Subject: Water-driven cleaner for above-ground pools

Hello,

We sell above-ground pools with soft vinyl liners, up to about 10 by 5 m. Owners ask for a cleaner that they can drop in and forget. Please design a pressure-side automatic pool cleaner: a wheeled machine, fed by a hose from the pool's return fitting. No electricity may enter the pool. We expect to sell 60,000 a year. It's a family product and has to be cheap.

The supply is our 32 mm hose. Its union nut measures up to 50 mm across and takes a coarse 36 mm male thread of 5 mm pitch. Our pumps leave 5,000 L/h at 0.3 bar at the end of the hose.

It should travel at up to 7 m/min and change direction by itself, even out on the open floor. It must loosen the film of settled dirt, draw in at least 2,400 L/h of pool water, and keep back leaves and grit down to 0.2 mm. It should hold 1.8 litres of debris, which weighs about 1.8 kg wet, and must not drop it when the pump stops.

The carton and the shelf allow 400 mm in length, 410 mm in width and 330 mm in height, without the hose. The dry cleaner should stay below 4 kg. People will heave it out by a handle while it's still full of water; count on 100 N.

It lives in chlorinated water and dries in the sun. Owners should be able to empty it with wet hands and no tools, and to change worn parts with an ordinary screwdriver.

Kind regards

The designer's answer:

**One stream of water, three jobs**

All the power comes as water, up to 5,000 L/h at 0.3 bar. It has to drive the wheels, lift the dirt and press the cleaner down, because a machine of mostly plastic weighs almost nothing when submerged.

I give 580 L/h to each of two paddle wheels and 3,300 L/h to four upward jets in the outlet tube, about 4,500 L/h in all. The jets entrain pool water through a belly slot, a tank and a screen, with no impeller in the dirty stream. Each nozzle bore is 6.5 mm, so the jets leave at about 7 m/s, and 0.92 kg/s × 7 m/s gives 6.4 N of recoil. The tube is short and shouldn't mix the streams fully, so I count on about 5 N of downforce. The outlet stands midway between the axles, and the four tyres share that force.

Two foam floats of about 0.16 litre each sit high under the shell. They keep the cleaner upright and level as it sinks, and leave it about 1.7 N heavy. That takes some 3 N off the tyres, so their size depends on the downforce measured.

**Turning without a steered axle**

The cleaner must turn on open floor. Steered wheels are the obvious way, but a wheel 92 mm across and 27 mm wide, turned by 30°, needs 92·sin 30° + 27·cos 30° = 69 mm of width. If that extra 42 mm a side goes outward, the machine grows from 366 to 450 mm, beyond the limit of 410. Whatever is taken inward comes out of the gears and brushes. So I steer by skidding, with one turbine for each side.

The right side always runs ahead. The left rotor has a jet ahead and a jet astern, and a slotted drum round it chooses between them. Six gear stages from the right rotor turn the drum once in about 90 s: (57/17)⁶ = 1,421, and the rotor should make 930 rpm. Windows of 24° and 42° put the left side astern for about 6 and 11 s. I expect spins of roughly 150° and 260°, between runs of 3.4 and 5.3 m. Unequal turns keep it from retracing one path.

**From 930 rpm to walking pace**

At 0.3 bar the water strikes the vanes at about 7.5 m/s, 21 mm from the axis. Stall torque is 0.161 kg/s × 7.5 m/s × 0.021 m = 0.025 N m. At 930 rpm the vanes move at 2 m/s, which leaves 0.018, or 0.014 N m after drag in the water.

I need about 38:1 to the wheels. Two stages would take wheels of 104 teeth, 106 mm across at module 1. Three stages of 17 and 57 teeth give 37.7:1 with wheels only 59 mm across, so I use three. Then 930/37.7 = 24.7 rpm, and 92 mm tyres run at 7.1 m/min.

Each side has 0.014 × 37.7 = 0.53 N m before gear losses. The tyres can use less: with 6.7 N on the floor and friction of 0.6, they slip at 4 N, or 0.09 N m a side. Even if half the torque is lost in the gears, the wheels slip before a turbine stalls. That surplus lets the rotors speed up, though. Tyres that merely roll take little, and drag grows with the square of the speed, so the two balance only near 1,650 rpm, with 0.0131 N m from the jets against 0.0126 of drag. That means nearly 13 m/min. At stall the last 17-tooth pinion carries 33 N on a 5 mm face, 33/(5 × 1 × 0.30) = 22 MPa, against some 60 at yield for acetal; even doubled by the sharp tooth root, that holds for a stall. A jammed steering drum is worse: 0.025 × (57/17)⁵ = 10.6 N m would put over 1,200 N on the last timer pinion and strip it. The drum needs a slipping clutch, which isn't in the model yet.

Both wheels of a side are driven, 270 mm apart. Three gears in a straight line would each be 76 mm across the pitch circle, with teeth about 6 mm above the floor. Five 42-tooth gears in a zigzag stay 40 mm up, and an odd number turns both wheels the same way.

There are no ball bearings or shaft seals. Rotors and cluster gears run in water on 6 mm shafts of 316 stainless, and the shafts run in polyethylene bushes; nylon would swell and seize. Each hub runs on a hollow 12 mm stub axle, moulded with the side frame. If the full cleaner is set down with 50 N on one wheel, 34 mm out, the root sees 1,715 N mm / 149 mm³ = 11.5 MPa. All 100 N on one wheel makes 23, against about 40 at yield for ABS, and the sharp shoulder at the root raises it further. The root must get a fillet, and then pass a drop test.

**Dirt off the liner and into the tank**

A nylon brush, 60 mm across, runs at each end. A belt over 16- and 8-tooth pulleys makes the bristles sweep a quarter faster than the cleaner travels. The larger pulley sits on the axle behind the hub, which turns it by two dogs; wheels without a belt have it as a spacer. Each brush has one belt only, since two would fight whenever the sides run against each other. The belts are elastic and cordless: they need no tensioner, and ride over the teeth if a stone jams the roller.

For the filter I weigh a cylinder in the riser against a flat screen over the tank. A cylinder 47 mm across and 134 mm high has 198 cm² of mesh; the flat screen has 198.8 × 198.8 mm, or 395 cm². I take the flat one, with 0.15 mm openings and eight ribs of the deck behind it. The tank below averages 202 mm square and is 49.5 mm deep; less 0.1 litre for the intake, that is 1.9 litres. A rubber flap on the intake falls shut when the flow stops. Two cam levers, each swinging 130°, release the tank by hand.

**The path of the lift**

The handle is the rear edge of the shell. The shell's nose screws may share the load, but I count on all of it going through two screws into the rear panel, down the panel's side rims, and through two more screws into the deck. Each rim steps inward between the shell's rear ears, so a wedge inside carries the force across. I estimate 22 MPa there at 100 N, still to be tested.

**Making and assembling 60,000**

At this volume nearly every plastic piece is injection moulded, and the shapes follow: walls of about 2 to 3 mm, draft, cored bosses, and frames whose axles, posts and seats all point along the mould's pull. ASA goes where most of the sun falls, ABS in the shade, acetal into gears, hubs and clips, TPE on the tyres, and PP into the brush cores and screen frame. Shafts are turned bar with milled flats. The mesh and flap are die-cut, and the floats are moulded from foam beads. Screws, O-rings, E-clips, washers, belts and bristle filament are bought.

There are no cables. The hose ends at the threaded inlet, in a well 51 mm wide, for a nut of up to 50 mm.

The gear set drops into the case on the deck, then come cover, feed pipe, inlet and outlet tube. Screen and tank go on from below. The side frames follow with their latches and brush couplings, then the side gears, shell and rear panel. Then come the wheels' pulleys, the belts and the wheels; the brushes snap in at the end.

**Check against the brief**

- Size: met, about 362 × 366 × 298 mm against 400 × 410 × 330.
- Mass: about 3.6 kg by estimate, below 4; to be weighed.
- Supply: about 4,500 of 5,000 L/h, to be tested. The feed pipe is narrow: 3.8 m/s at its far end ties up 0.07 of the 0.3 bar.
- Hose thread: met. The nut has only 0.5 mm to spare all round at the foot of its well, and shell and inlet are located through several pieces, so its free turning is to be tested.
- No electricity: met.
- Speed: missed by the sum, with nearly 13 m/min at 0.3 bar. The three turbine jets must be narrowed until it keeps to 7, with a bore to be found by test, at the cost of torque in reserve. Stall torque may fall to 0.025 × 0.004/0.018 = 0.0056 N m, or 0.10 a side with half lost in the gears, against the 0.09 that slips the tyres, so the same test must show that it still turns. Even then a pump that gives 0.5 bar would drive it at about 9 m/min, and must be throttled.
- Turning on open floor: built in. Coverage of a 10 by 5 m pool is to be tested, and so is how far the skidding tyres wear the soft liner.
- Loosening the film: to be tested.
- Intake: I expect 2,650 L/h; to be tested.
- Grit: the mesh has 0.15 mm openings against 0.2. Whether the screen's dry joint with tank and deck is as tight is to be tested.
- Debris: met by the sum, with nothing to spare. The tank has 1.9 litres of room, and the flap needs about 0.1 litre of that to swing, which leaves 1.8. A tank 46.5 mm deep would miss by 0.1 litre, so this one is 3 mm deeper, 202 × 202 × 3 mm = 0.12 litre, and the clearance under the belly is 11 mm instead of 14. How much it really collects is to be tested, and whether leaves and folds in the liner still pass beneath.
- Holding debris when the pump stops: the flap closes; to be tested.
- 100 N lift: to be tested.
- Chlorine and sun: to be tested. Strong shock dosing is hard on acetal, so the cleaner should come out for it. The acetal hubs also face the sun, which ages them sooner than ASA; a UV-stabilised grade must be specified for them.
- Emptying by hand: built in, without tools; to be tested with wet hands.
- Screwdriver service: met; brushes need no tool. With a pulley moulded to the hub, three thin pins would have to hold a belt open while its wheel goes on. So the wheel's pulley is a piece apart from the hub, and the belt slips over both pulleys by hand before the wheel goes on. It lies on them at 22 × 4.5 = 99 mm, only 4% over its free 95. That adds a mould.
- Cost: not costed.

The downforce worries me most. If the jets did mix fully, 1.65 kg/s at 1.1 m/s would leave only 1.8 N. It must be measured before release, and if it's too low, the floats must shrink. The cleaner also always spins the same way, more than a full turn every 90 s, so a bought in-line swivel for 32 mm hose goes in the box, with two hose clips, to be set into the hose just behind its nut; the model's parts don't include them yet. What pressure it costs is to be tested. And open bearings let sand in. The bushes are cheap to replace, but a worn stub axle costs a whole side frame. That stays open until a run in sandy water shows how fast the axles wear; if they don't last, they need replaceable sleeves.

The model that follows still has the wide jets, and lacks the drum's clutch and the fillets at the axles' roots. All three must be put right before it is released.

design.py (build123d, millimetres) builds the pieces and their assembly, and ends with product, the parts list, where each made piece names the folder of its shop programs. Its other words: bodies: what moves as one, the first standing still; joins: how the copies of a body hold; joints: a tree, each at 0 in the pose drawn; flexible: thin and springy; stops: copies that meet at the end of a range; couples: gears, screws, belts and cables; followers: pushed along until they touch; rolls: how it runs on the floor; order: each copy with the way it comes from, and how far; show: about six seconds of the product at work; along: threaded on before the wire is fixed; limbs: a latch, tab or flap that bends as part of its piece; carries: the load of its use; yearly: how many are made in a year; spec: the ratings, loads, sizes and flows of such a product; drives: what moves each axis; tools: tool points with their payload. Part 1 of 3:

FILE: design.py
"""Water-driven four-wheel pool cleaner. The nose points to -x; the handle is at +x."""

import math
from functools import cache

from build123d import *


WALL, SHELL_WALL = 2.5, 3
DRAFT = 1.0
PIN_DRAFT = 0.5
CUT = Mode.SUBTRACT


def polar(r, angle, centre=(0, 0)):
    return centre[0] + r * math.cos(math.radians(angle)), centre[1] + r * math.sin(math.radians(angle))


def slope(angle):
    return math.tan(math.radians(angle))


def mirrored(points):
    """The points and their twins across the centre line."""
    return [(x, s * y) for x, y in points for s in (1, -1)]


# Running gear
WHEEL_X, WHEEL_R = 135, 45
TYRE_Y, TYRE_W, TYRE_STRETCH, RIM_R, RIM_FLANGE = 152, 27, 1, 39.5, 1.2  # the tyre's bore is moulded 2.5% under the rim
HUB_FACE_Y, HUB_BACK_Y = 181.5, 131.5
AXLE_D, AXLE_TIP_Y, AXLE_PLAY = 12, 175, 0.3
CAP_R, CAP_SEAT, SPOKE_PAIRS, TREAD_BLOCKS = 16, 3.5, 5, 14
FRAME_Y, CUP_Y, CUP_R, LOBE_R = 123, 151, 32, 14.5
TYRE_GROWTH = TYRE_STRETCH * RIM_R / WHEEL_R  # the tread stands out this much more once the tyre is stretched on
TOOTH_PITCH, BELT_TEETH, BELT_W, BELT_Y = 4.5, 22, 6, 133.2  # an elastic belt without cords, as it lies on its pulleys
WHEEL_PULLEY_TEETH, BRUSH_PULLEY_TEETH = 16, 8  # the bristles sweep the floor a quarter faster than the cleaner runs
COUPLING_Y, JOURNAL_D, PULLEY_Y, PULLEY_L = 102, 9, 131.3, 10
SLEEVE_D, SLEEVE_Y, SLEEVE_FLANGE, SLEEVE_FLANGE_R = 13, 129.5, 1.5, 10.5
STUB_L, PULLEY_SEAT = 5.4, 7.8  # the pulley's screw is sunk, to clear the hub's gear by more than their end play
BRUSH_REACH, BRUSH_R, BRUSH_PRESS = 21.75, 30, 1.3  # the bristles bend by this on the floor
BRUSH_ANGLE = math.degrees(math.asin((WHEEL_R + TYRE_GROWTH - BRUSH_R + BRUSH_PRESS) / BRUSH_REACH))
BRUSH_X, BRUSH_Z = polar(BRUSH_REACH, -BRUSH_ANGLE, (WHEEL_X, WHEEL_R))
BRUSH_L, BRUSH_D, COLLAR_D = 240, 14, 20
NECK_D, NECK_L, BLADE_W, CLIP_BITE = 12, 5, 9, 0.35  # the roller's necks snap sideways into the couplings, and its blades drive it
FINGER_L, FINGER_T, GUARD_R, MOUTH_ANGLE = 14, 2, 17, 60
TUFT_RINGS, TUFT_ROWS, TUFT_PITCH, TUFT_D, TUFT_ROOT = 23, 6, 9, 2, 3.4

# Gear trains
MODULE, FACE, SIDE_FACE, BACKLASH = 1.5, 8, 6.5, 0.17  # the backlash is in modules
HUB_TEETH, SIDE_TEETH = 28, 42
CROSS_TEETH = 28
STACK_MODULE, PINION_TEETH, CLUSTER_TEETH = 1, 17, 57  # the stacks beside the turbines
STACK_Y, STAGE, STACK_FACE = 32, 8, 5  # the wheels of two stages pass 3 mm apart
TRAIN_Y, TRAIN_ANGLE = 143, 33
POST_D, POST_Y, GEAR_BORE = 8, 149.3, 12.25
END_GEAR = polar(MODULE * (HUB_TEETH + SIDE_TEETH) / 2, TRAIN_ANGLE, (-WHEEL_X, WHEEL_R))
HIGH_GEAR = (END_GEAR[0] / 2, END_GEAR[1] + math.sqrt((MODULE * SIDE_TEETH) ** 2 - (END_GEAR[0] / 2) ** 2))
SIDE_GEARS = [END_GEAR, HIGH_GEAR, (0, END_GEAR[1]), (-HIGH_GEAR[0], HIGH_GEAR[1]), (-END_GEAR[0], END_GEAR[1])]
CROSS_X, SHAFT_Z = polar(MODULE * (CROSS_TEETH + SIDE_TEETH) / 2, 66, HIGH_GEAR)
TURBINE_X = CROSS_X - STACK_MODULE * (PINION_TEETH + CLUSTER_TEETH) / 2
SHAFT_D, SHAFT_FLAT, RUN_PLAY = 6, 2.2, 0.2  # the flat lies this far from the axis
CROSS_PIN_D, CROSS_PIN_L, PIN_SLOT = 2, 12, 2.4
BUSH_D, BUSH_L, BUSH_FLANGE, END_PLAY = 10, 5, 1.2, 0.25
LUG_W, LUG_L, LUG_PLAY, SEAT_PLAY = 2, 1.6, 0.3, 0.15  # a lug keeps each bush from turning in its seat
SPAN_PLAY = 0.5  # at each end of what runs from frame to frame
PEG_HOLE, PEG_SLOT = 4.1, 5  # of two pegs, one stands in a round hole and the other in a slot
CROSS_HALF, CLIP_GROOVE_D, CLIP_T = 154, 4, 0.7  # DIN 6799 groove

# Turbines, steering and water ways
ROTOR_R, ROTOR_Y, ROTOR_W, VANES = 26, 2.8, 16.5, 12
ROTOR_GAP = 1.6  # beside the vanes; a rotor that floats outward stops on its hub
SHUTTER_R, SHUTTER_T, SHUTTER_HUB, SHUTTER_GAP = 29, 2, 2, 0.3
TURNS = [(0, 24), (140, 42)]  # start and length of each turn, in degrees of the shutter
GEAR_ROOM_R, HUB_ROOM_R = 31, 10.6
CASE_POSTS = [(-98.5, 0), (-86, -68), (-86, 91), (0, -68), (0, 91)]
CASE_PEGS = [(-46, -69), (-40, 91)]
CASE_FLANGE = (-107, 12, -75, 98)  # x from, to; y from, to
JET_R, JET_D, JET_BORE, JET_Z, JET_L = 21, 9, 5.5, 195, 5.5
NEAR_TRACK, FAR_TRACK = 6.3, 14.3
JETS = [(TURBINE_X - JET_R, NEAR_TRACK), (TURBINE_X - JET_R, -FAR_TRACK), (TURBINE_X + JET_R, -NEAR_TRACK)]  # right ahead, left ahead, left astern
PIPE_Z, PIPE_D, PIPE_BORE, PIPE_ENDS = 211, 24, 19.5, (-112, 0)
PIPE_EARS = mirrored([(-101, 24)])
SOCKET_Z, SPIGOT_D, NOZZLE_Z, NOZZLE_D, NOZZLE_BORE = 232, 28, 227, 26, 6.5
NOZZLE_JETS = [polar(7, 45 + 90 * k) for k in range(4)]
CHIMNEY_D, CHIMNEY_Z = 52, 224

# Ports
INLET_X, INLET_D, INLET_Z = -80, 33, 261
INLET_THREAD_D, INLET_PITCH = 36, 5
INLET_EARS = mirrored([(INLET_X, 24)])
OUTLET_D, OUTLET_Z = 48, 297

# Deck, tank and latches
DECK_Z, DECK_NOSE_X, DECK_NOSE_HALF = 90, -163, 103
TANK_HALF, TANK_CORNER, TANK_RIM_Z = 110.5, 12, 66
LID_Z, LID_LIP_Z, SCREEN_T, MESH_T = 10, 68.5, 4, 0.3
LEDGE_Z = TANK_RIM_Z - SCREEN_T
TANK_BORE = 2 * TANK_HALF - 4
TONGUE_T, TONGUE_H, TONGUE_PLAY, BACKING_RIBS = 2.6, 5, 0.3, 8  # the screen plugs into the deck, whose ribs back its mesh and hook its tongue
BAULK_X, BAULK_Z = 116.5, 52  # these stop the lugs of a lid that is put on crosswise
SLOT_L, SLOT_W, THROAT_Z, CLIP_Z = 134, 40, 24, 14
THROAT_END = SLOT_L / 2 - 0.1
FLAP_T, FLAP_SQUEEZE, FLAP_SCREWS = 1.5, 0.25, mirrored([(28, 42)])
LUG_Z, LATCH_Z, LATCH_L, LATCH_Y, LATCH_DIP = 45, END_GEAR[1], 78, 114.5, 25
LATCH_T, LATCH_W, LATCH_SEAT_Y, STOP_R, STOP_D = 7.8, 9, 116, 42, 7.5
CATCH_R, CATCH_T, CATCH_ARC, CATCH_NOSE_D, CATCH_LIFT, DETENT_D = 49.5, 2.8, 28, 3.2, 1, 4.5  # a finger that clicks over a post: 5 N at the lever's tip
FRAME_SCREW_Z, FRAME_LUGS_X, FRAME_PEGS_X = 87.5, (-55, 55), (-78, 78)
BRACKET_X, BRACKET_Z = 104, (79, 106)  # two screws above each other keep the frames from splaying
FRAME_SCREWS = [(x, FRAME_SCREW_Z) for x in FRAME_LUGS_X] + [(s * BRACKET_X, z) for s in (-1, 1) for z in BRACKET_Z]
RIB_T, RIB_H, AXLE_RIBS = 1.9, 5.3, 3.6
SKIRT_Z, SKIRT_HALF, SKIRT_NOTCHES, NOTCH_PITCH = 20, 84, 5, 25.5
NOSE_SCREWS = [(-154, -86), (-154, 12), (-154, 86)]
PANEL_SCREW_Y, PANEL_SCREW_Z, PANEL_SCREW_X = 103, 95.5, 140
HANDLE_SCREW_Y, HANDLE_SCREW_Z, HANDLE_SCREW_X = 60, 270, 162
FLOAT_POSTS, FLOAT_Z, FLOAT_H, FLOAT_SEAT_Z = [(-30, 83), (42, 83)], 203, 15, 207
FLOAT_PLAN = [(-60, 69), (56, 69), (56, 136), (0, 136), (-60, 131)]
KEEL_PLAN, KEEL_Z = [(-59, 85), (2, 85), (2, 135), (-59, 130)], 181

# Shell. Each ring runs from the nose round one side to the rear: x, y, z.
SKIRT_RING = [(-167, 0, 103), (-166, 50, 103), (-162, 96, 104), (-153, 126, 106), (-135, 149, 108), (-105, 164, 109), (-60, 172, 107), (0, 175, 103), (60, 176, 99), (120, 172, 96), (195, 150, 94)]
LEDGE_RING = [(-144, 0, 127), (-143, 48, 127), (-140, 88, 127), (-132, 116, 127), (-116, 140, 127), (-92, 156, 125), (-55, 167, 121), (0, 172.5, 115), (60, 175.3, 109), (120, 171.5, 106), (195, 149.5, 104)]
WAIST_RING = [(-141, 0, 186), (-140, 47, 186), (-136, 86, 186), (-128, 113, 186), (-113, 136, 186), (-90, 152, 186), (-54, 163, 185), (0, 169, 181), (60, 172, 175), (120, 169, 168), (195, 147, 162)]
SHOULDER_RING = [(-131, 0, 212), (-130, 44, 212), (-126, 80, 211), (-119, 105, 211), (-105, 126, 211), (-84, 142, 211), (-50, 153, 211), (0, 159, 211), (60, 161, 211), (120, 154, 223), (195, 132, 236)]
BROW_RING = [(-103, 0, 235), (-102, 38, 234), (-99, 66, 233), (-93, 87, 232), (-82, 105, 232), (-66, 118, 233), (-40, 127, 235), (0, 134, 238), (60, 135, 245), (120, 110, 274), (195, 72, 296)]
CREASE_BLEND, SPINE_BLEND, SKIRT_DRAFT, ROOF_EDGE_R = 2, 4, 2, 9
SHOULDER_BLENDS = [5, 5, 5, 5, 5, 5, 5, 5, 6, 14, 22]  # along the ring
ROOF = [(-210, 220, 16), (-110, 228, 16), (-30, 234.5, 16), (30, 239, 16), (62, 242, 16), (87, 249, 17), (107, 262, 19), (124, 275, 23), (140, 283, 27), (157, 285, 28), (175, 284, 28), (215, 276, 28)]  # x, z, drop at y = 190
SPINE = [(0, 257, 58, 30), (-40, 254.5, 57, 31), (-80, 249, 55, 35), (-108, 240.5, 52, 42), (-128, 229, 49, 48), (-141, 213, 47, 54), (-147.5, 195, 46, 58), (-149.5, 170, 46, 59), (-150.5, 142, 46, 59), (-152, 108, 46, 59)]  # x, z, half width, lean of the flank
CROWN_TOP = [(55, 272), (0, 268.5), (-40, 265.5), (-70, 261.5), (-97, 255), (-117, 245), (-138, 229)]
CROWN_R, CROWN_NOSE_R, CROWN_NOSE_X, CROWN_DRAFT = 38.5, 30, -93, 8
WELL_R, WELL_Z = 25.5, 239  # a union nut up to 50 across turns in it
ARCH_R, HEM_Z, NOSE_HEM_Z = 49, 19.5, 88
NOTCH, EAR, REAR_LEAN, PANEL_BAND = (127, 180), (157, 109), 22, 9
RIM_LAP_Y, RIM_LAP_H = 158.2, 14  # inside the rear panel's rim, at the notch
NOSE_HOLE_X, NOSE_HOLE_PITCH, NOSE_HOLE_D = -157, 35, 8
AIR_SLOT_X, AIR_SLOT_PITCH = 156, 25
HANDLE_HOLE = [(86, 0), (86.3, 40), (87, 80), (88, 105), (91, 120), (100, 125), (111, 118), (119.5, 96), (124.5, 52), (126, 0)]
BIG_VENT = [(-90, 90), (-25, 98), (34, 92), (39, 100), (-16, 120.5), (-56, 110.5)]
SMALL_VENT = [(2, 123), (42, 107), (50, 128), (27, 127.5)]
VENT_SCOOP = [(-97, 82), (-29, 86), (30, 90), (31, 96), (-20, 108), (-78, 99)]
WING_TOP = [(-66, 134.5), (-2, 147), (56, 157)]  # plan
WING_FOOT = [(-66, 225), (-35, 208.5), (11, 211), (53, 211), (55, 235), (-66, 235)]  # side
SILL = [(-72, 62), (-57, 38), (31, 38), (49, 62), (49, 100), (-72, 100)]  # side
SILL_TOP, SILL_LEAN = 68, 1.3  # the panel above the sill leans out until it meets the skirt
GRIP_FINS, GRIP_PITCH = 37, 6


def pins(d, z0, z1, at=((0, 0),), plane=Plane.XY, draft=PIN_DRAFT):
    """Round bosses or core pins, d across at z0 and narrowing toward z1."""
    h, way = abs(z1 - z0), plane.z_dir * math.copysign(1, z1 - z0)
    roots = [Plane(plane.from_local_coords((x, y, z0)), x_dir=plane.x_dir, z_dir=way) for x, y in at]
    return [Solid.make_cone(d / 2, d / 2 - h * slope(draft), h, root) if draft else Solid.make_cylinder(d / 2, h, root) for root in roots]


def outline(points, r=0):
    """A flat face through the corners, rounded by r."""
    with BuildSketch() as flat:
        Polygon(*points, align=None)
        if r:
            fillet(flat.vertices(), r)
    return flat.face()


def rounded(length, width, r, at=(0, 0)):
    with BuildSketch() as flat:
        with Locations(at):
            RectangleRounded(length, width, r) if r else Rectangle(length, width)
    return flat.face()


def prism(face, z0, z1, plane=Plane.XY, draft=0):
    """The flat face drawn from z0 to z1 of the plane, narrowing by the draft."""
    way = face.normal_at() * abs(z1 - z0)
    try:
        solid = Solid.extrude_taper(face, way, draft) if draft else Solid.extrude(face, way)
    except Exception:  # some outlines take no taper, and are lofted
        far = face.outer_wire().offset_2d(-way.length * slope(draft), Kind.INTERSECTION)
        solid = Solid.make_loft([face.outer_wire(), far.moved(Pos(way))], ruled=True)
    if (solid.center().Z > 0) != (z1 > z0):
        solid = solid.mirror(Plane.XY)
    return solid.moved(plane.offset(z0).location)


def grown(face, by):
    """A face of lines and arcs, grown all round."""
    edges = face.outer_wire().offset_2d(by).edges()
    return Face(Wire([Edge.make_three_point_arc(e @ 0, e @ 0.5, e @ 1) if e.geom_type == GeomType.OFFSET else e for e in edges]))


def block(x0, x1, y0, y1, z0, z1):
    return Solid.make_box(x1 - x0, y1 - y0, z1 - z0, Plane((x0, y0, z0)))


def turned(points, r=0):
    """A ring or hub about z through the (radius, z) corners."""
    return Solid.revolve(Plane.XZ.from_local_coords(outline(points, r)), 360, Axis.Z)


def tray(levels):
    """A smooth body through rounded rectangles: z, length, width, corner."""
    return Solid.make_loft([rounded(*size).outer_wire().moved(Pos(Z=z)) for z, *size in levels])


def chamfered(d, z, way, size=0.4, at=((0, 0),), plane=Plane.XY):
    """Lead-ins at the mouths of holes that run from z toward way."""
    return pins(d + 2 * size, z, z + way * (size + 0.2), at, plane, 45)


def peg_slot(at, angle=0):
    """The slot for the second of two pegs; it points at the first."""
    with BuildSketch() as flat:
        with Locations(at):
            SlotOverall(PEG_SLOT, PEG_HOLE, rotation=angle)
    return flat.face()


def bush_lug(r0, r1, play=0.0):
    """The lug under a bush's flange, on +x; with play, its notch."""
    return block(r0, r1 + play, -(LUG_W + play) / 2, (LUG_W + play) / 2, -LUG_L - play, 2 * play)


def across(at, y, way, angle=0):
    """A place on a transverse axis: local z points along y toward way, local x stands at the angle from +x toward +z."""
    x, z = polar(1, angle)
    return Plane((at[0], y, at[1]), x_dir=(x, 0, z), z_dir=(0, way, 0)).location


def around(shape, count, start=0):
    return [shape.rotate(Axis.Z, start + 360 * k / count) for k in range(count)]


def both_sides(shape, plane=Plane.XZ):
    return [shape, shape.mirror(plane)]


SIDE = Plane.XZ  # side views: x, z; its normal is -y
BACK = Plane.YZ  # rear views: y, z; its normal is +x


# ---------------------------------------------------------------- shell and rear panel


def whole(ring):
    return [Vector(x, -y, z) for x, y, z in ring[:0:-1]] + [Vector(*p) for p in ring]


def blended(rows, blends):
    """Strips between rows of points, with each crease between them rounded over its row of blends."""
    strips, last = [], rows[0]
    for k, row in enumerate(blends, 1):
        before, after = ([p + (q - p).normalized() * blend for p, q, blend in zip(rows[k], rows[k + way], row)] for way in (-1, 1))
        strips += [[last, before], [before, [(a + p * 2 + b) / 4 for a, p, b in zip(before, rows[k], after)], after]]
        last = after
    return strips + [[last, rows[-1]]]


def skin(strips, curve):
    return [Face.make_surface_from_curves(*map(curve, s)) if len(s) == 2 else Shell.make_loft([Wire([curve(r)]) for r in s]).face() for s in strips]


@cache
def flanks(inset=0.0):
    """Skirt, ledge, side and shoulder of the shell as a solid, inset from the outer face."""
    rings = [whole(r) for r in (SKIRT_RING, LEDGE_RING, WAIST_RING, SHOULDER_RING, BROW_RING)]
    steps = [0.0]
    for a, b in zip(rings[0], rings[0][1:]):
        steps.append(steps[-1] + (b - a).length)

    def curve(ring):
        return Edge.make_spline(ring, parameters=steps)

    def along(ring):
        line = curve(ring).geom_adaptor()
        return [Vector(line.DN(s, 1)).normalized() for s in steps]

    def flared(ring, z, angle):
        return [Vector(p.X, p.Y, z) + Vector(0, 0, 1).cross(t).normalized() * (p.Z - z) * slope(angle) for p, t in zip(ring, along(ring))]

    rings = [flared(rings[0], 5, SKIRT_DRAFT), *rings, flared(rings[-1], 320, 3)]
    if inset:
        moved = []
        for k, ring in enumerate(rings):
            row = []
            for i, (p, t) in enumerate(zip(ring, along(ring))):
                below, above = rings[max(k - 1, 0)][i], rings[k + 1][i] if k < len(rings) - 2 else p
                normals = [t.cross(v).normalized() for v in (p - below, above - p) if v.length > 0]
                mean = sum(normals, Vector()).normalized()
                row.append(p + mean * inset / mean.dot(normals[0]))
            moved.append([Vector(q.X, q.Y, p.Z) for p, q in zip(ring, row)] if k in (0, len(rings) - 1) else row)
        rings = moved
    strips = blended(rings[:5], [[CREASE_BLEND] * len(steps)] * 2 + [SHOULDER_BLENDS[:0:-1] + SHOULDER_BLENDS])
    strips[-1:] = [[*strips[-1], rings[5]], rings[5:]]
    faces = skin(strips, curve)
    back = [Face.make_surface_from_curves(e, e.mirror(SIDE)) for e in Shell(faces).edges() if e.center().Y > 1 and abs((e @ 0).Y - (e @ 1).Y) < 100]
    caps = [Face(Wire([curve(r), Edge.make_line(r[0], r[-1])])) for r in (rings[0], rings[-1])]
    return Solid(Shell(faces + back + caps))


def inward(points, inset):
    """A side profile that runs toward the nose, moved into the shell."""
    ways = [Vector(*points[min(k + 1, len(points) - 1)][:2]) - Vector(*points[max(k - 1, 0)][:2]) for k in range(len(points))]
    return [(p[0] - w.Y / w.length * inset, p[1] + w.X / w.length * inset) for p, w in zip(points, ways)]


def under(points, floor=0):
    """The face below a side profile."""
    with BuildSketch() as flat:
        with BuildLine():
            Spline(*points, periodic=False)
            Polyline(points[-1], (points[-1][0], floor), (points[0][0], floor), points[0])
        make_face()
    return flat.face()


@cache
def roof(inset=0.0):
    """All that lies under the crowned top and the ramp up to the handle."""
    line = inward(ROOF[::-1], inset)
    steps = [-x for x, *_ in ROOF[::-1]]
    wires = []
    for y in (-190, 0, 190):
        top = [Vector(x, y, z - drop * abs(y) / 190) for (x, z), (*_, drop) in zip(line, ROOF[::-1])]
        feet = [top[-1], Vector(top[-1].X, y, 0), Vector(top[0].X, y, 0), top[0]]
        wires.append(Wire([Edge.make_spline(top, parameters=steps), *(Edge.make_line(a, b) for a, b in zip(feet, feet[1:]))]))
    return Solid.make_loft(wires)


def spine(inset=0.0):
    """The lower step of the crown, which runs on down the nose as its centre panel."""
    tops = [Vector(x, 0, z) for x, z, *_ in SPINE]
    downs = [Vector(0, 0, -1)] + [Vector(x, 0, z) - top for top, (x, z) in zip(tops, inward(SPINE, 1))][1:]
    steps = [0.0]
    for a, b in zip(tops, tops[1:]):
        steps.append(steps[-1] + (b - a).length)
    sections = []
    for top, down, (_, _, half, lean) in zip(tops, downs, SPINE):
        edge, depth = half - inset * slope(45 - lean / 2), 40 - lean / 3
        foot = edge + (depth - inset) * slope(lean)
        sections.append([top + down * d + Vector(0, y, 0) for y, d in ((-foot, depth), (-edge, inset), (edge, inset), (foot, depth))])
    rows = list(zip(*sections))
    faces = skin([*blended(rows, [[SPINE_BLEND - inset / 2] * len(steps)] * 2), [rows[-1], rows[0]]], lambda row: Edge.make_spline(list(row), parameters=steps))
    ends = [e for e in Shell(faces).edges() if abs((e @ 0).Z - (e @ 1).Z) < 50]
    caps = [Face(Wire([e for e in ends if (e.center().X > -1) == rear])) for rear in (True, False)]
    tail = Solid.revolve((caps[0] & block(-1, 1, 0, 200, 0, 300)).face(), -180, Axis.Z)
    return Solid(Shell(faces + caps)).fuse(tail)


def crown(inset=0.0):
    """The upper step, round both ports."""
    r, nose_r = (v - inset + 42 * slope(CROWN_DRAFT) for v in (CROWN_R, CROWN_NOSE_R))
    turn = 90 + math.degrees(math.asin((r - nose_r) / -CROWN_NOSE_X))
    with BuildSketch() as plan:
        with BuildLine():
            tail = ThreePointArc(polar(r, turn), (r, 0), polar(r, -turn))
            nose = ThreePointArc(*(polar(nose_r, a, (CROWN_NOSE_X, 0)) for a in (turn, 180, -turn)))
            Line(tail @ 0, nose @ 0)
            Line(tail @ 1, nose @ 1)
        make_face()
    with BuildPart() as step:
        add(prism(plan.face(), 220, 280, draft=CROWN_DRAFT))
        add(prism(under(inward(CROWN_TOP, inset)), -60, 60, SIDE), mode=Mode.INTERSECT)
        if not inset:
            fillet(step.faces().sort_by(Axis.Z)[-1].edges(), 2.5)
    return step.part


@cache
def hull(inset=0.0):
    """The shell's form without its crown, running on below the hem and behind the rear edge."""
    with BuildPart() as body:
        add(flanks(inset))
        add(roof(inset), mode=Mode.INTERSECT)
        if not inset:
            top = max(body.faces(), key=lambda f: f.center().Z)
            fillet([e for e in top.edges() if e.bounding_box().size.X > 30], ROOF_EDGE_R)
    return body.part


@cache
def form(inset=0.0):
    """The whole form of the shell; inset by the wall, it is the room inside."""
    with BuildPart() as body:
        add(hull(inset))
        add(spine(inset))
        add(crown(inset))
    return body.part


def rear_x(z):
    return NOTCH[0] + (z - NOTCH[1]) * slope(REAR_LEAN)


def rear_edge(shift=0):
    """The shell's rear edge seen from the side, from above the handle down to the ear."""
    return [(x + shift, z) for x, z in [(rear_x(330), 330), NOTCH, (NOTCH[0] + 1, 165), (NOTCH[0] + 6, 147), EAR]]


def below_hem(lift=0):
    """All that lies under the hem and in the wheel arches."""
    front, rear = (-WHEEL_X, WHEEL_R), (WHEEL_X, WHEEL_R)
    with BuildSketch() as side:
        with BuildLine():
            a = ThreePointArc(*(polar(ARCH_R, t, front) for t in (104, 55, 4)))
            b = ThreePointArc(*(polar(ARCH_R, t, rear) for t in (176, 148, 118)))
            Polyline(a @ 1, (-SKIRT_HALF - 1, HEM_Z + 5.5), (-72, HEM_Z), (72, HEM_Z), (SKIRT_HALF + 1, HEM_Z + 4), b @ 0)
            Polyline(b @ 1, (EAR[0] - 2, EAR[1] - 3), EAR, (260, EAR[1]), (260, -40), (-260, -40), (-260, NOSE_HEM_Z), (-163, NOSE_HEM_Z), a @ 0)
        make_face()
    return prism(side.face(), -260, 260, SIDE).moved(Pos(Z=lift))


def behind_shell(shift=0):
    return prism(outline([*rear_edge(shift), (EAR[0] + shift, 60), (270, 60), (270, 330)]), -260, 260, SIDE)


def handle_hole():
    with BuildSketch() as plan:
        with BuildLine():
            Spline(*HANDLE_HOLE, *((x, -y) for x, y in HANDLE_HOLE[-2:0:-1]), periodic=True)
        make_face()
    return plan.face()


def wing():
    """The outline of the sunken panel on the shoulder, as seen from above and from the side."""
    with BuildSketch() as plan:
        with BuildLine():
            ThreePointArc(*WING_TOP)
            Polyline(WING_TOP[-1], (WING_TOP[-1][0], 170), (WING_TOP[0][0], 170), WING_TOP[0])
        make_face()
    return prism(plan.face(), 200, 240) & prism(outline(WING_FOOT, 1), -175, -125, SIDE)


def well(grow=0.0, z0=WELL_Z):
    return turned([(0, z0), (WELL_R + grow, z0), (WELL_R + grow + 1.5, 268), (0, 268)]).moved(Pos(INLET_X, 0))


def lug_holes():
    """Pilot holes and coring of the handle's two lugs, formed from the rear."""
    holes = pins(2.8, HANDLE_SCREW_X + 1, HANDLE_SCREW_X - 11.8, [(s * HANDLE_SCREW_Y, HANDLE_SCREW_Z) for s in (1, -1)], BACK)
    return holes + both_sides(prism(rounded(3.6, 3.8, 1, (HANDLE_SCREW_Y, HANDLE_SCREW_Z + 5.5)), HANDLE_SCREW_X + 1, HANDLE_SCREW_X - 11, BACK, DRAFT))


@cache
def make_shell():
    with BuildPart() as fittings:
        add(well(WALL))
        add(pins(8, DECK_Z + WALL, 130, NOSE_SCREWS, draft=-PIN_DRAFT))
        add(pins(8, FLOAT_SEAT_Z, 245, mirrored(FLOAT_POSTS), draft=-PIN_DRAFT))
        for x, y in mirrored(FLOAT_POSTS):
            add(prism(rounded(18, 1.9, 0, (x, y)), 245, FLOAT_Z + FLOAT_H, draft=PIN_DRAFT))  # ribs that the floats rise against
        lug = prism(rounded(16, 8.4, 1, (HANDLE_SCREW_X - 6, HANDLE_SCREW_Y)), 290, HANDLE_SCREW_Z - 4, draft=DRAFT)
        add(both_sides(lug & block(0, HANDLE_SCREW_X, 0, 200, 0, 300)))
    with BuildPart() as panel:
        add(wing())
        add(flanks().moved(Pos(0, -1, -1)), mode=CUT)
    with BuildPart() as scoop:
        add(prism(outline(VENT_SCOOP, 1), 215, 245))
        add(roof().moved(Pos(Z=-1.3)), mode=CUT)
    with BuildPart() as sill:
        add(prism(outline(SILL, 2), -185, -160, SIDE))
        add(flanks().rotate(Axis((0, SKIRT_RING[7][1], SILL_TOP), (1, 0, 0)), -SILL_LEAN), mode=CUT)
    vents = [prism(outline(points, 1), 215, 245) for points in (BIG_VENT, SMALL_VENT)]
    nose_holes = pins(NOSE_HOLE_D, 100, 126, [(NOSE_HOLE_X, NOSE_HOLE_PITCH * k) for k in range(-2, 3)], draft=0)
    air_slots = [prism(rounded(7.5, 3.5, 1.7, (AIR_SLOT_X, AIR_SLOT_PITCH * k)), 275, 290) for k in range(-2, 3)]
    ports = [well(z0=WELL_Z - 1), *pins(OUTLET_D + 1.7, 280, 255)]
    pilots = [pins(3.4, DECK_Z, top, [at])[0] for at, top in zip(NOSE_SCREWS, (107.5, 110.5, 107.5))] + [hole for (x, y), top in zip(FLOAT_POSTS, (228, 233)) for hole in pins(3.5, FLOAT_SEAT_Z - 1, top, mirrored([(x, y)]))]
    with BuildPart() as shell:
        add(form())
        add(form(SHELL_WALL).cut(fittings.part), mode=CUT)
        add(both_sides(sill.part), mode=CUT)
        add([below_hem() + behind_shell(), *both_sides(panel.part), *both_sides(scoop.part + vents), *nose_holes, *air_slots, *ports, prism(handle_hole(), 225, 295), *pilots, *lug_holes()], mode=CUT)
    return shell.part


def tunnel(grow=0.0):
    """The way for the hand, from the top of the shell back through the rear panel."""
    mouths = [(84, 126.5, 240, 14), (178, 133.5, 192, 26)]  # x, half width, floor, corner
    faces = [rounded(2 * (half + grow), 120, corner + grow, (0, floor - grow * 1.1 + 60)) for _, half, floor, corner in mouths]
    return Solid.make_loft([BACK.offset(m[0]).from_local_coords(f.outer_wire()) for m, f in zip(mouths, faces)], ruled=True)


def lintel():
    """All that lies under the top edge of the rear panel's opening."""
    with BuildSketch() as back:
        with BuildLine():
            top = ThreePointArc((-145, 243), (0, 255), (145, 243))
            Polyline(top @ 1, (145, 150), (-145, 150), top @ 0)
        make_face()
    return prism(back.face(), 190, 80, BACK, DRAFT)


def panel_side(inset=0.0):
    """The rear panel from the side: all that lies before its outer face."""
    back = [(rear_x(330) + PANEL_BAND, 330), (NOTCH[0] + PANEL_BAND, NOTCH[1]), (NOTCH[0] + 6, 166), (NOTCH[0] + 10, 149), (EAR[0] + 5, EAR[1]), (PANEL_SCREW_X + 4, 83)]
    face = outline([*back, (60, 83), (60, 330)])
    face = face.fillet_2d(9, [v for v in face.vertices() if 100 < v.Y < 200])
    return prism(grown(face, -inset) if inset else face, -200, 200, SIDE)


def apron(inset=0.0):
    """The lower part of the rear panel from behind; it lies between the shell's ears and clears the tyres."""
    half = [(160.7, NOTCH[1] + 8), (162.6, 112), (148, 95), (148, 84)]
    face = outline([*half, *((-y, z) for y, z in half[::-1])], 4)
    plan = outline([(120, 166.5), (166, 155), (166, -155), (120, -166.5)])
    if inset:
        face, plan = grown(face, -inset), plan & plan.moved(Pos(0, inset)) & plan.moved(Pos(0, -inset))
    return prism(face, 122, 166, BACK, DRAFT) & prism(plan.face(), 80, 200)


def rim_laps():
    """At the notch the panel's rim steps in between the shell's ears; a wedge on its inside carries the lift on the handle across the step."""
    low, top = NOTCH[1] - 1, NOTCH[1] + RIM_LAP_H
    wedge = outline([(RIM_LAP_Y, low), (RIM_LAP_Y + 2 * WALL, low), (RIM_LAP_Y + 2 * WALL, top), (RIM_LAP_Y + 1.5, top)])
    return both_sides(prism(wedge, rear_x(top) + PANEL_BAND, NOTCH[0] - 5, BACK, DRAFT))


def screw_wells(grow=0.0):
    seats = [(HANDLE_SCREW_X, HANDLE_SCREW_Y, HANDLE_SCREW_Z), (PANEL_SCREW_X, PANEL_SCREW_Y, PANEL_SCREW_Z)]
    return [w for x, y, z in seats for w in pins(7.4 + 2 * grow, x + (0 if grow else WALL), x + 24, [(y, z), (-y, z)], BACK, -DRAFT)]


@cache
def make_rear_panel():
    upper = block(100, 200, -200, 200, NOTCH[1], 300)
    with BuildPart() as outer:
        add(hull() & (behind_shell(0.3) & upper))
        add(apron() & behind_shell(-4).fuse(block(PANEL_SCREW_X - 4, 200, -200, 200, 80, EAR[1])) - block(0, 200, -200, 200, NOTCH[1] + 0.5, 300))
        add(panel_side(), mode=Mode.INTERSECT)
    with BuildPart() as room:
        add(hull(WALL) & upper)
        add(apron(WALL) - block(0, 200, -200, 200, NOTCH[1] + 1, 300))
        add(panel_side(WALL), mode=Mode.INTERSECT)
        add(rim_laps(), mode=CUT)
    with BuildPart() as fins:
        for k in range(GRIP_FINS):
            y = GRIP_PITCH * (k - (GRIP_FINS - 1) / 2)
            sag = 10 * (y / 108) ** 2
            top, tip = (HANDLE_SCREW_Z - 5.5, 135) if abs(abs(y) - HANDLE_SCREW_Y) < 9 else (277 - 1.2 * sag, 128)  # lower under the shell's lugs
            side = outline([(178, 249 - sag * 0.7), (178, top + 0.6), (137, top - 0.6), (tip, top - 3 - (135 - tip) / 2), (143, 261 - sag * 0.8)])
            add(prism(side, -y - 2, -y + 2, SIDE) & prism(rounded(2.4, 80, 0, (y, 260)), 178, 126, BACK, PIN_DRAFT))
        add(screw_wells(2))
        add(panel_side(1), mode=Mode.INTERSECT)
    with BuildPart() as floor:
        add(tunnel(WALL) & lintel())
        add(roof(SHELL_WALL + 0.4), mode=Mode.INTERSECT)
        add(panel_side(1), mode=Mode.INTERSECT)
    with BuildPart() as panel:
        add(outer.part)
        add(room.part, mode=CUT)
        add(floor.part)
        add(fins.part)
        add(tunnel() & lintel(), mode=CUT)
        add(screw_wells() + pins(3.9, 130, 170, [(s * y, z) for y, z in ((HANDLE_SCREW_Y, HANDLE_SCREW_Z), (PANEL_SCREW_Y, PANEL_SCREW_Z)) for s in (1, -1)], BACK, 0), mode=CUT)
        add(prism(rounded(146, 3.5, 1.7, (0, EAR[1] - 1)), 150, 170, BACK), mode=CUT)  # drain slot
    return panel.part


# ---------------------------------------------------------------- gears, wheels and brushes (axis along z)


@cache
def involute(teeth, module=MODULE):
    """A spur gear's face: 20 degree teeth, the first on +x."""
    pitch = module * teeth / 2
    base, root, tip = pitch * math.cos(math.radians(20)), pitch - 1.25 * module, pitch + module

    def half(r):
        roll = [math.tan(a) - a for a in (math.acos(base / pitch), math.acos(min(base / r, 1)))]
        return math.degrees((math.pi - BACKLASH) * module / (4 * pitch) + roll[0] - roll[1])

    low = max(base, root)
    flanks = [Edge.make_three_point_arc(*(polar(r, s * half(r)) for r in (low, (low + tip) / 2, tip))) for s in (-1, 1)]
    lands = [(polar(tip, -half(tip)), polar(tip, half(tip))), (polar(root, half(low)), polar(root, 360 / teeth - half(low)))]
    lands += [(polar(root, s * half(low)), polar(low, s * half(low))) for s in (-1, 1) if low > root]
    tooth = flanks + [Edge.make_line(*ends) for ends in lands]
    return Face(Wire([copy for edge in tooth for copy in around(edge, teeth)]))


def pitch_r(teeth):
    return teeth * TOOTH_PITCH / (2 * math.pi)


def belt_pulley(teeth):
    """A toothed pulley's face, with a tooth on +x."""
    r = pitch_r(teeth) - 0.43
    with BuildSketch() as pulley:
        Circle(r)
        with PolarLocations(r, teeth, 180 / teeth):
            Polygon((-1.2, -0.85), (0.3, -1.5), (0.3, 1.5), (-1.2, 0.85), align=None, mode=CUT)
    return pulley.face()


def keyed_bore(z0, z1):
    """A bore for the flat of a shaft, which faces +x, with a lead-in at z0."""
    with BuildSketch() as flat:
        Circle(SHAFT_D / 2 + 0.05)
        with Locations((SHAFT_FLAT + 0.05 + SHAFT_D / 2, 0)):
            Rectangle(SHAFT_D, SHAFT_D, mode=CUT)
    return [prism(flat.face(), z0, z1), *chamfered(SHAFT_D + 0.1, z0, 1, 0.3)]


def running_bore(z0, z1, land=None):
    """The bore of what runs free on a shaft, with a lead-in at both ends; a long one has draft beyond its land."""
    d, beyond, draft = SHAFT_D + RUN_PLAY, (z1 - z0 - land) / 2 if land else 0, 0.6
    mouth = d + 2 * beyond * slope(draft)
    ends = pins(mouth, z0, z0 + beyond, draft=draft) + pins(mouth, z1, z1 - beyond, draft=draft) if land else []
    return [*pins(d, z0 + beyond, z1 - beyond, draft=0), *ends, *chamfered(mouth, z0, 1, 0.3), *chamfered(mouth, z1, -1, 0.3)]


@cache
def make_side_gear():
    with BuildPart() as gear:
        extrude(involute(SIDE_TEETH), SIDE_FACE, (0, 0, 1))
        add(turned([(9, 0), (26.6, 0), (26.5, 2), (9.1, 2)]), mode=CUT)
        add(turned([(0, 6), (9, 6), (9.1, 5.5), (26.5, 5.5), (26.6, SIDE_FACE), (0, SIDE_FACE)]), mode=CUT)
        with BuildSketch() as windows:
            Circle(24.8)
            Circle(13, mode=CUT)
            with PolarLocations(19, 6):
                Rectangle(16, 3.6, mode=CUT)
            fillet(windows.vertices(), 2.5)
        add([prism(f, 5.5, 2, draft=-DRAFT) for f in windows.faces()], mode=CUT)
        add(pins(GEAR_BORE, 0, SIDE_FACE, draft=0) + chamfered(GEAR_BORE, 6, -1), mode=CUT)
    return gear.part


@cache
def make_gear_bush():
    """The journal of a side gear; z = 0 lies on the post's end."""
    with BuildPart() as bush:
        add(turned([(1.95, 0), (POST_D / 2, 0), (POST_D / 2 + 0.1, -6), (POST_D / 2 + 0.5, -6.4), (5.6, -6.4), (5.94, -6), (6, 0), (8.5, 0), (8.5, 1.5), (8, 2), (1.95, 2)]))
    return bush.part


@cache
def make_pinion():
    """It drives a side train, and its hub is the journal of the cross shaft in the frame."""
    r, low = JOURNAL_D / 2, -8
    with BuildPart() as gear:
        extrude(involute(CROSS_TEETH), FACE, (0, 0, 1))
        add(turned([(5.5, FACE), (5.6, WALL), (16.4, WALL), (16.5, FACE)]), mode=CUT)
        add(turned([(0, low), (r - 0.4, low), (r - 0.04, low + 0.4), (r + 0.04, 0), (0, 0)]))
        add(keyed_bore(low, FACE), mode=CUT)
    return gear.part


CLUSTER_L = 2 * STAGE - 0.1
CLUSTER_GATE, ROTOR_GATE = (0, 9), (0, 6.2)  # the stubs of the gates run outside the thrust faces, and clear of each other


def cluster_blank():
    """A wheel and the pinion of the next stage. A post in the wheel's hollow takes the gate."""
    rim = STACK_MODULE * CLUSTER_TEETH / 2 - 3.8
    with BuildPart() as gear:
        add(prism(involute(CLUSTER_TEETH, STACK_MODULE), 0, STACK_FACE))
        add(prism(involute(PINION_TEETH, STACK_MODULE), STACK_FACE, STACK_FACE + STAGE))
        add(turned([(0, 0), (rim + 0.1, 0), (rim, STACK_FACE - 2), (0, STACK_FACE - 2)]), mode=CUT)
        add(turned([(0, 0), (4.8, 0), (5.3, STACK_FACE), (5.2, CLUSTER_L), (0, CLUSTER_L)]))
        add(pins(2.4, STACK_FACE - 2, 0, [CLUSTER_GATE], draft=2))
    return gear.part


@cache
def make_cluster_gear():
    with BuildPart() as gear:
        add(cluster_blank())
        add(running_bore(0, CLUSTER_L), mode=CUT)
    return gear.part


@cache
def make_output_gear():
    """The last wheel of a stack, keyed on its shaft."""
    with BuildPart() as gear:
        add(cluster_blank())
        add(keyed_bore(0, CLUSTER_L), mode=CUT)
    return gear.part


ROTOR_ENDS, ROTOR_WEB = (SHUTTER_HUB + 0.1, STACK_Y + STAGE - 0.1), ROTOR_Y + ROTOR_W


@cache
def make_rotor():
    """A paddle wheel with its pinion; it runs either way. z = 0 in the middle of the cleaner."""
    drum, neck = JET_R - 3.5, HUB_ROOM_R - 0.6
    step, teeth_end = STACK_Y - 1.5, STACK_Y + STACK_FACE + 0.5
    with BuildPart() as rotor:
        add(turned([(0, ROTOR_ENDS[0]), (4.9, ROTOR_ENDS[0]), (5.2, step - WALL), (7.4, step - WALL), (7.55, ROTOR_WEB - 2), (drum - 2.1, ROTOR_WEB - 2), (drum - 1.9, ROTOR_Y), (drum - 0.2, ROTOR_Y),
                    (drum, ROTOR_WEB), (neck, ROTOR_WEB), (neck - 0.25, step), (0, step)]))
        add(around(prism(rounded(ROTOR_R - drum + 1, 2.1, 0, ((ROTOR_R + drum - 1) / 2, 0)), ROTOR_WEB, ROTOR_Y, draft=PIN_DRAFT), VANES))
        add(prism(involute(PINION_TEETH, STACK_MODULE), step, teeth_end))
        add(pins(2 * (ROTOR_GATE[1] + 1), teeth_end, ROTOR_ENDS[1], draft=3))  # a collar that takes the gate
        add(running_bore(*ROTOR_ENDS, land=14), mode=CUT)
    return rotor.part


JET_ANGLE = math.degrees(math.acos(JET_R / (SHUTTER_R + SHUTTER_GAP)))


def sector(start, end):
    return outline([(0, 0), *(polar(2 * SHUTTER_R, a) for a in (start, (start + end) / 2, end))])


@cache
def make_shutter():
    """The steering valve: a drum round the left rotor, close under its two jets. Its wall covers the jet astern;
    for each turn a window opens that jet while a tab covers the jet ahead. Its web parts the two rotors."""
    inner, edge, tip, offset = SHUTTER_R - SHUTTER_T, (NEAR_TRACK + FAR_TRACK) / 2, FAR_TRACK + JET_BORE / 2 + 1.5, 180 - 2 * JET_ANGLE
    with BuildPart() as relief:
        add(pins(3 * SHUTTER_R, edge, tip, draft=0))
        add([prism(sector(offset - start - length, offset - start), edge, tip, draft=DRAFT) for start, length in TURNS], mode=CUT)
        add([prism(sector(-start - length, -start), WALL, edge, draft=-DRAFT) for start, length in TURNS])
    with BuildPart() as shutter:
        add(turned([(0, -SHUTTER_HUB), (8.5, -SHUTTER_HUB), (9.5, -1), (SHUTTER_R + 0.08, -1), (SHUTTER_R - 0.09, tip), (inner + 0.1, tip), (inner - 0.1, 1), (9.5, 1), (8.5, SHUTTER_HUB), (0, SHUTTER_HUB)]))
        add(relief.part, mode=CUT)
        add([*pins(SHAFT_D + 0.1, -SHUTTER_HUB, SHUTTER_HUB, draft=0), *chamfered(SHAFT_D + 0.1, -SHUTTER_HUB, 1, 0.3)], mode=CUT)
        add(prism(rounded(CROSS_PIN_L + 2, CROSS_PIN_D + 0.1, 0), -SHUTTER_HUB, PIN_SLOT - SHUTTER_HUB), mode=CUT)  # for the shaft's cross pin
    return shutter.part


SHAFT_LUG, COUPLING_LUG = (BUSH_D / 2 - 1, BUSH_D / 2 + 1.7), (SLEEVE_D / 2 - 1, 9)


@cache
def make_shaft_bush():
    """z = 0 under the flange."""
    r, flange = (SHAFT_D + RUN_PLAY) / 2, BUSH_D / 2 + 2
    with BuildPart() as bush:
        add(turned([(r + 0.4, -BUSH_L), (BUSH_D / 2 - 0.4, -BUSH_L), (BUSH_D / 2 - 0.05, 0.4 - BUSH_L), (BUSH_D / 2, 0), (flange, 0), (flange, BUSH_FLANGE), (r, BUSH_FLANGE), (r + 0.06, 0.3 - BUSH_L)]))
        add(bush_lug(*SHAFT_LUG))
    return bush.part


def stage_y(k):
    """Where stage k of a stack begins: three stages lead to each cross shaft, and on the right three more to the shutter."""
    return STACK_Y + k * STAGE


THRUST = END_PLAY + BUSH_FLANGE
STACK_START, LEFT_END, RIGHT_END = stage_y(0) - THRUST, -stage_y(3) - THRUST, stage_y(7) + THRUST  # seats of the bushes' flanges
TURBINE_SHAFT, CROSS_SHAFT = (LEFT_END - BUSH_L, RIGHT_END + BUSH_L), (STACK_START - BUSH_L, CROSS_HALF)  # their ends
TURBINE_FLAT, CROSS_FLAT, SHUTTER_PIN_Y = stage_y(5) - 0.1, stage_y(2) - 0.1, SHUTTER_HUB - PIN_SLOT / 2
CLIP_Y, GROOVE_W, SHAFT_CHAMFER = TRAIN_Y + FACE + 0.2, CLIP_T + 0.05, 0.5

def shaft(ends, flat):
    """A bar with a flat on +x, which runs from a shoulder to its far end."""
    with BuildPart() as bar:
        add(pins(SHAFT_D, *ends, draft=0))
        chamfer(bar.edges().filter_by(GeomType.CIRCLE), SHAFT_CHAMFER)
        add(block(SHAFT_FLAT, SHAFT_D, -SHAFT_D, SHAFT_D, flat, ends[1]), mode=CUT)
    return bar.part


@cache
def make_turbine_shaft():
    """It carries the shutter round once in 90 s; both rotors run free on it."""
    with BuildPart() as bar:
        add(shaft(TURBINE_SHAFT, TURBINE_FLAT))
        add(pins(CROSS_PIN_D, -SHAFT_D, SHAFT_D, [(0, SHUTTER_PIN_Y)], BACK, 0), mode=CUT)
    return bar.part


@cache
def make_cross_shaft():
    """One to each side."""
    with BuildPart() as bar:
        add(shaft(CROSS_SHAFT, CROSS_FLAT))
        add(turned([(CLIP_GROOVE_D / 2, CLIP_Y), (SHAFT_D, CLIP_Y), (SHAFT_D, CLIP_Y + GROOVE_W), (CLIP_GROOVE_D / 2, CLIP_Y + GROOVE_W)]), mode=CUT)
    return bar.part


# Stations along the hub, from the inner end of its pulley
HUB_GEAR, HUB_RIM, HUB_FACE = TRAIN_Y - HUB_BACK_Y, TYRE_Y - HUB_BACK_Y, HUB_FACE_Y - HUB_BACK_Y
HUB_DRUM, HUB_LIP, HUB_BOSS = HUB_GEAR + FACE + 1.5, HUB_RIM + TYRE_W - RIM_FLANGE, AXLE_TIP_Y - AXLE_PLAY - HUB_BACK_Y
HUB_FLOOR, DRUM_R = HUB_FACE - 9, 23
DOG_W, DOG_L = 4, 3  # two dogs on the wheel's pulley stand in a slot across the hub's inner end


def hub_windows():
    """A wide and a narrow funnel, and the slots that run on from them down the drum."""
    def wide(inner, outer, spoke, corner):
        with BuildSketch() as flat:
            Circle(outer)
            Circle(inner, mode=CUT)
            tip = (spoke / math.sin(math.pi / SPOKE_PAIRS), 0)
            Polygon(tip, polar(60, -180 / SPOKE_PAIRS, tip), polar(60, 180 / SPOKE_PAIRS, tip), align=None, mode=Mode.INTERSECT)
            fillet(flat.vertices().group_by(Axis.X)[-1], 1.5 * corner)
            fillet(flat.vertices().group_by(Axis.X)[0], corner)
        return flat.face()

    def narrow(inner, outer, width, corner):
        return rounded(outer - inner, width, corner, ((inner + outer) / 2, 0)).rotate(Axis.Z, 180 / SPOKE_PAIRS)

    tools = []
    for top, low in ((wide(18.4, 41.5, 5.4, 3.6), wide(18.8, 27.5, 5.9, 1.3)), (narrow(18.4, 41.5, 7, 2.5), narrow(18.8, 27.5, 5.6, 1))):
        tools += [Solid.make_loft([low.outer_wire().moved(Pos(Z=HUB_FLOOR)), top.outer_wire().moved(Pos(Z=HUB_FACE + 0.5))], ruled=True)]
        tools += [prism(low, HUB_FLOOR, HUB_DRUM, draft=PIN_DRAFT)]
    return [w for tool in tools for w in around(tool, SPOKE_PAIRS)]


def rim_keys(top, foot, play=0.0):
    """Ribs on the rim that drive the tyre."""
    return around(prism(rounded(3, 2.4 + play, 0, (RIM_R - 0.7, 0)), top, foot, draft=PIN_DRAFT), SPOKE_PAIRS)


@cache
def make_wheel_pulley():
    """It goes on the axle before the hub, so that the belt can be slipped on by hand. Wheels without a belt have it as a spacer."""
    with BuildPart() as pulley:
        add(prism(belt_pulley(WHEEL_PULLEY_TEETH), 0, FACE))
        add(prism(rounded(19, DOG_W, 0), FACE - 1, FACE + DOG_L, draft=PIN_DRAFT))  # the bore parts this bar into two dogs
        add(pins(AXLE_D + 0.3, 0, HUB_GEAR) + chamfered(AXLE_D + 0.3, 0, 1), mode=CUT)
    return pulley.part


@cache
def make_wheel_hub():
    barb = [(RIM_R - 0.03, HUB_RIM + 2), (RIM_R - 0.23, HUB_RIM + 2.2)]  # a ring that bites the stretched tyre
    with BuildPart() as hub:
        add(prism(involute(HUB_TEETH), HUB_GEAR, HUB_GEAR + FACE))
        add(turned([(0, FACE), (11.3, FACE), (11.4, HUB_GEAR), (0, HUB_GEAR)]))
        add(turned([(0, HUB_GEAR + FACE), (DRUM_R, HUB_GEAR + FACE), (DRUM_R + 0.25, HUB_FLOOR), (30.6, HUB_FLOOR), (RIM_R - 2.5, HUB_FLOOR + 4.4), (RIM_R - 2.2, HUB_RIM), (RIM_R - 0.7, HUB_RIM), *barb,
                    (RIM_R, HUB_LIP), (RIM_R + 1, HUB_LIP), (RIM_R + 1, HUB_LIP + 1.6), (33, HUB_FACE), (0, HUB_FACE)]))
        add(around(prism(rounded(16, 1.7, 0, (30, 4.4)).rotate(Axis.Z, 180 / SPOKE_PAIRS), HUB_FLOOR + 4.6, HUB_RIM + 4, draft=PIN_DRAFT), SPOKE_PAIRS))
        add(rim_keys(HUB_LIP, HUB_RIM + 4))
        add(hub_windows(), mode=CUT)
        add(turned([(0, HUB_FACE), (0, HUB_BOSS), (8.1, HUB_BOSS), (8.45, HUB_GEAR + WALL), (CAP_R + 0.15, HUB_GEAR + WALL), (CAP_R + 0.55, HUB_FACE)]), mode=CUT)
        add(pins(AXLE_D + 0.3, 0, HUB_BOSS) + chamfered(AXLE_D + 0.3, FACE, 1), mode=CUT)
        add(prism(rounded(24, DOG_W + 0.2, 0), FACE, FACE + DOG_L + 0.3, draft=PIN_DRAFT), mode=CUT)  # for the pulley's dogs
    return hub.part


@cache
def make_tyre():
    lip, bore = TYRE_W - RIM_FLANGE, RIM_R - TYRE_STRETCH
    with BuildPart() as tyre:
        add(turned([(bore - 0.25, 0), (WHEEL_R, 0), (WHEEL_R, TYRE_W), (bore + 1, TYRE_W), (bore + 1, lip), (bore, lip)]))
        fillet([e for e in tyre.edges().filter_by(GeomType.CIRCLE) if e.radius > WHEEL_R - 0.1], 3.6)
        add(rim_keys(TYRE_W, 0, 0.06), mode=CUT)
        for s in (1, -1):
            mid = TYRE_W / 2
            groove = outline([(1.8, mid + s * 1), (3.6, mid + s * 1), (-1.8, mid + s * 10), (-3.8, mid + s * 10)])
            add(around(prism(groove, WHEEL_R + 0.1, WHEEL_R - 0.35, BACK, 50), TREAD_BLOCKS, s * 90 / TREAD_BLOCKS), mode=CUT)
    return tyre.part


KEY_R, KEY_W, KEY_H = 4.8, 3, 2


@cache
def make_wheel_cap():
    """z = 0 lies on the axle's tip."""
    top = HUB_FACE_Y - AXLE_TIP_Y - 0.3
    with BuildPart() as cap:
        add(turned([(2.95, 0), (7.9, 0), (8, top - 2.4), (CAP_R - 2, top - 2.4), (CAP_R - 1.9, 0.5), (CAP_R, 0.5), (CAP_R - 0.1, top - 0.7), (CAP_R - 0.8, top), (6.2, top), (6, CAP_SEAT), (2.95, CAP_SEAT)]))
        add(both_sides(prism(rounded(KEY_W - 0.2, 1.3, 0, (0, KEY_R)), 0, 0.3 - KEY_H)))
        add(around(prism(outline([(9, -1.2), (13.6, -2.8), (13.6, 2.8), (9, 1.2)], 1), top, top - 0.8, draft=30), SPOKE_PAIRS), mode=CUT)
    return cap.part


def belt_path():
    """Pitch radii of the two pulleys, the angle at which the belt leaves them, and its free span."""
    big, small = pitch_r(WHEEL_PULLEY_TEETH), pitch_r(BRUSH_PULLEY_TEETH)
    leave = math.degrees(math.acos((big - small) / BRUSH_REACH))
    return big, small, leave, math.sqrt(BRUSH_REACH**2 - (big - small) ** 2)


@cache
def make_belt():
    """Round the wheel's axis, with the brush toward +x."""
    big, small, leave, span = belt_path()

    def loop(out):
        with BuildSketch() as flat:
            with BuildLine():
                a = ThreePointArc(*(polar(big + out, t) for t in (leave, 180, -leave)))
                b = ThreePointArc(*(polar(small + out, t, (BRUSH_REACH, 0)) for t in (leave, 0, -leave)))
                Line(a @ 0, b @ 0)
                Line(a @ 1, b @ 1)
            make_face()
        return flat.face()

    wrap = big * math.radians(180 - leave)
    teeth = []
    for k in range(BELT_TEETH // 2 + 1):
        s = k * TOOTH_PITCH
        if s < wrap:
            at = polar(big, angle := 180 - math.degrees(s / big))
        elif s < wrap + span:
            at = polar(s - wrap, (angle := leave) - 90, polar(big, leave))
        else:
            at = polar(small, angle := leave - math.degrees((s - wrap - span) / small), (BRUSH_REACH, 0))
        tooth = outline([(-1.45, -0.6), (-0.2, -1.1), (-0.2, 1.1), (-1.45, 0.6)])
        teeth += [tooth.moved(Location((at[0], side * at[1], 0), side * angle)) for side in ((1, -1) if 0 < k < BELT_TEETH / 2 else (1,))]
    with BuildPart() as belt:
        with BuildSketch():
            add(loop(0.57))
            add(loop(-0.43), mode=CUT)
            add(teeth)
        extrude(amount=BELT_W, dir=(0, 0, 1))
    return belt.part


def drive_flats(play=0.0):
    with BuildSketch() as flat:
        Circle(3 + play)
        Rectangle(4.8 + 2 * play, 8, mode=Mode.INTERSECT)
    return flat.face()


@cache
def make_brush_pulley():
    with BuildPart() as pulley:
        add(prism(belt_pulley(BRUSH_PULLEY_TEETH).rotate(Axis.Z, BRUSH_ANGLE - MOUTH_ANGLE + 180 / BRUSH_PULLEY_TEETH), 0, FACE))
        add(pins(16, FACE, PULLEY_L, draft=0))
        add([prism(drive_flats(0.05), 0, STUB_L + 0.2, draft=PIN_DRAFT), *pins(3.2, 0, PULLEY_L, draft=0), *pins(6, PULLEY_SEAT, PULLEY_L, draft=0)], mode=CUT)
    return pulley.part


COUPLING_FLANGE, COUPLING_FLOOR = FRAME_Y - SPAN_PLAY - COUPLING_Y, BRUSH_L / 2 + 0.2 - COUPLING_Y


@cache
def make_brush_coupling():
    """A fluted clip behind a conical guard, open toward +x. The roller goes in and comes out that way, with about 20 N at each end. z = 0 at its free end."""
    flange, floor, shoulder = COUPLING_FLANGE, COUPLING_FLOOR, PULLEY_Y - COUPLING_Y
    bore, lip, cheek = NECK_D / 2 + 0.1, NECK_D / 2 - CLIP_BITE, BLADE_W / 2 + 0.15
    r = bore + FINGER_T
    with BuildPart() as dish:
        add(turned([(r, flange), (r + 0.1, FINGER_L + 2.5), (GUARD_R - 3.6, flange - 0.6), (GUARD_R - 3.5, flange)]))
        add(block(0, GUARD_R, -cheek - 2, cheek + 2, 0, flange), mode=CUT)
    with BuildPart() as coupling:
        add(turned([(0, 0), (r - 0.15, 0), (r, FINGER_L), (GUARD_R - 2, floor), (GUARD_R, floor), (GUARD_R, flange), (JOURNAL_D / 2 + 0.04, flange),
                    (JOURNAL_D / 2 - 0.04, shoulder - 0.4), (JOURNAL_D / 2 - 0.4, shoulder), (0, shoulder)]))
        add([prism(rounded(1.6, 1.5, 0, (r, 0)), FINGER_L + 1, 0, draft=PIN_DRAFT).rotate(Axis.Z, s * a) for a in (70, 110, 160) for s in (1, -1)])
        add(prism(drive_flats(), shoulder, shoulder + STUB_L, draft=PIN_DRAFT))
        add(dish.part, mode=CUT)
        mouth = outline([(0, -lip), (3.4, -lip), (10, -lip - 3), (10, lip + 3), (3.4, lip), (0, lip)])
        slits = [rounded(5, 1.5, 0, (bore + 1, 0)).rotate(Axis.Z, s * 135) for s in (1, -1)]
        add([*pins(2 * bore + 0.1, 0, FINGER_L), *(prism(f, 0, FINGER_L, draft=PIN_DRAFT) for f in (mouth, *slits))], mode=CUT)
        add(prism(rounded(3 * GUARD_R, 2 * cheek, 0), FINGER_L, floor, draft=PIN_DRAFT) & block(0, 2 * GUARD_R, -r, r, FINGER_L, floor).fuse(*pins(NECK_D, FINGER_L, floor)), mode=CUT)
        add(pins(3.15, shoulder + STUB_L, shoulder - 0.5) + pins(2.4, shoulder, flange - 0.3), mode=CUT)  # the screw passes the stub and bites in the journal
    return coupling.part


@cache
def make_coupling_bush():
    """z = 0 under the flange."""
    r, low = JOURNAL_D / 2 + 0.15, FRAME_Y + 0.2 - SLEEVE_Y
    with BuildPart() as bush:
        add(turned([(r + 0.4, low), (SLEEVE_D / 2 - 0.4, low), (SLEEVE_D / 2 - 0.06, low + 0.5), (SLEEVE_D / 2, 0), (SLEEVE_FLANGE_R, 0), (SLEEVE_FLANGE_R, SLEEVE_FLANGE), (r, SLEEVE_FLANGE), (r + 0.07, low + 0.4)]))
        add(bush_lug(*COUPLING_LUG))
    return bush.part


TUFT_RING_Z = [TUFT_PITCH * (k - (TUFT_RINGS - 1) / 2) for k in range(TUFT_RINGS)]
TUFT_ANGLES = [360 * k / TUFT_ROWS for k in range(TUFT_ROWS)]


def radial(angle, z):
    return Plane((0, 0, z), x_dir=(0, 0, 1), z_dir=(*polar(1, angle), 0))


def tuft_holes(angle, draft=0):
    return [pins(TUFT_D, TUFT_ROOT, COLLAR_D, plane=radial(angle, z), draft=-draft)[0] for z in TUFT_RING_Z]
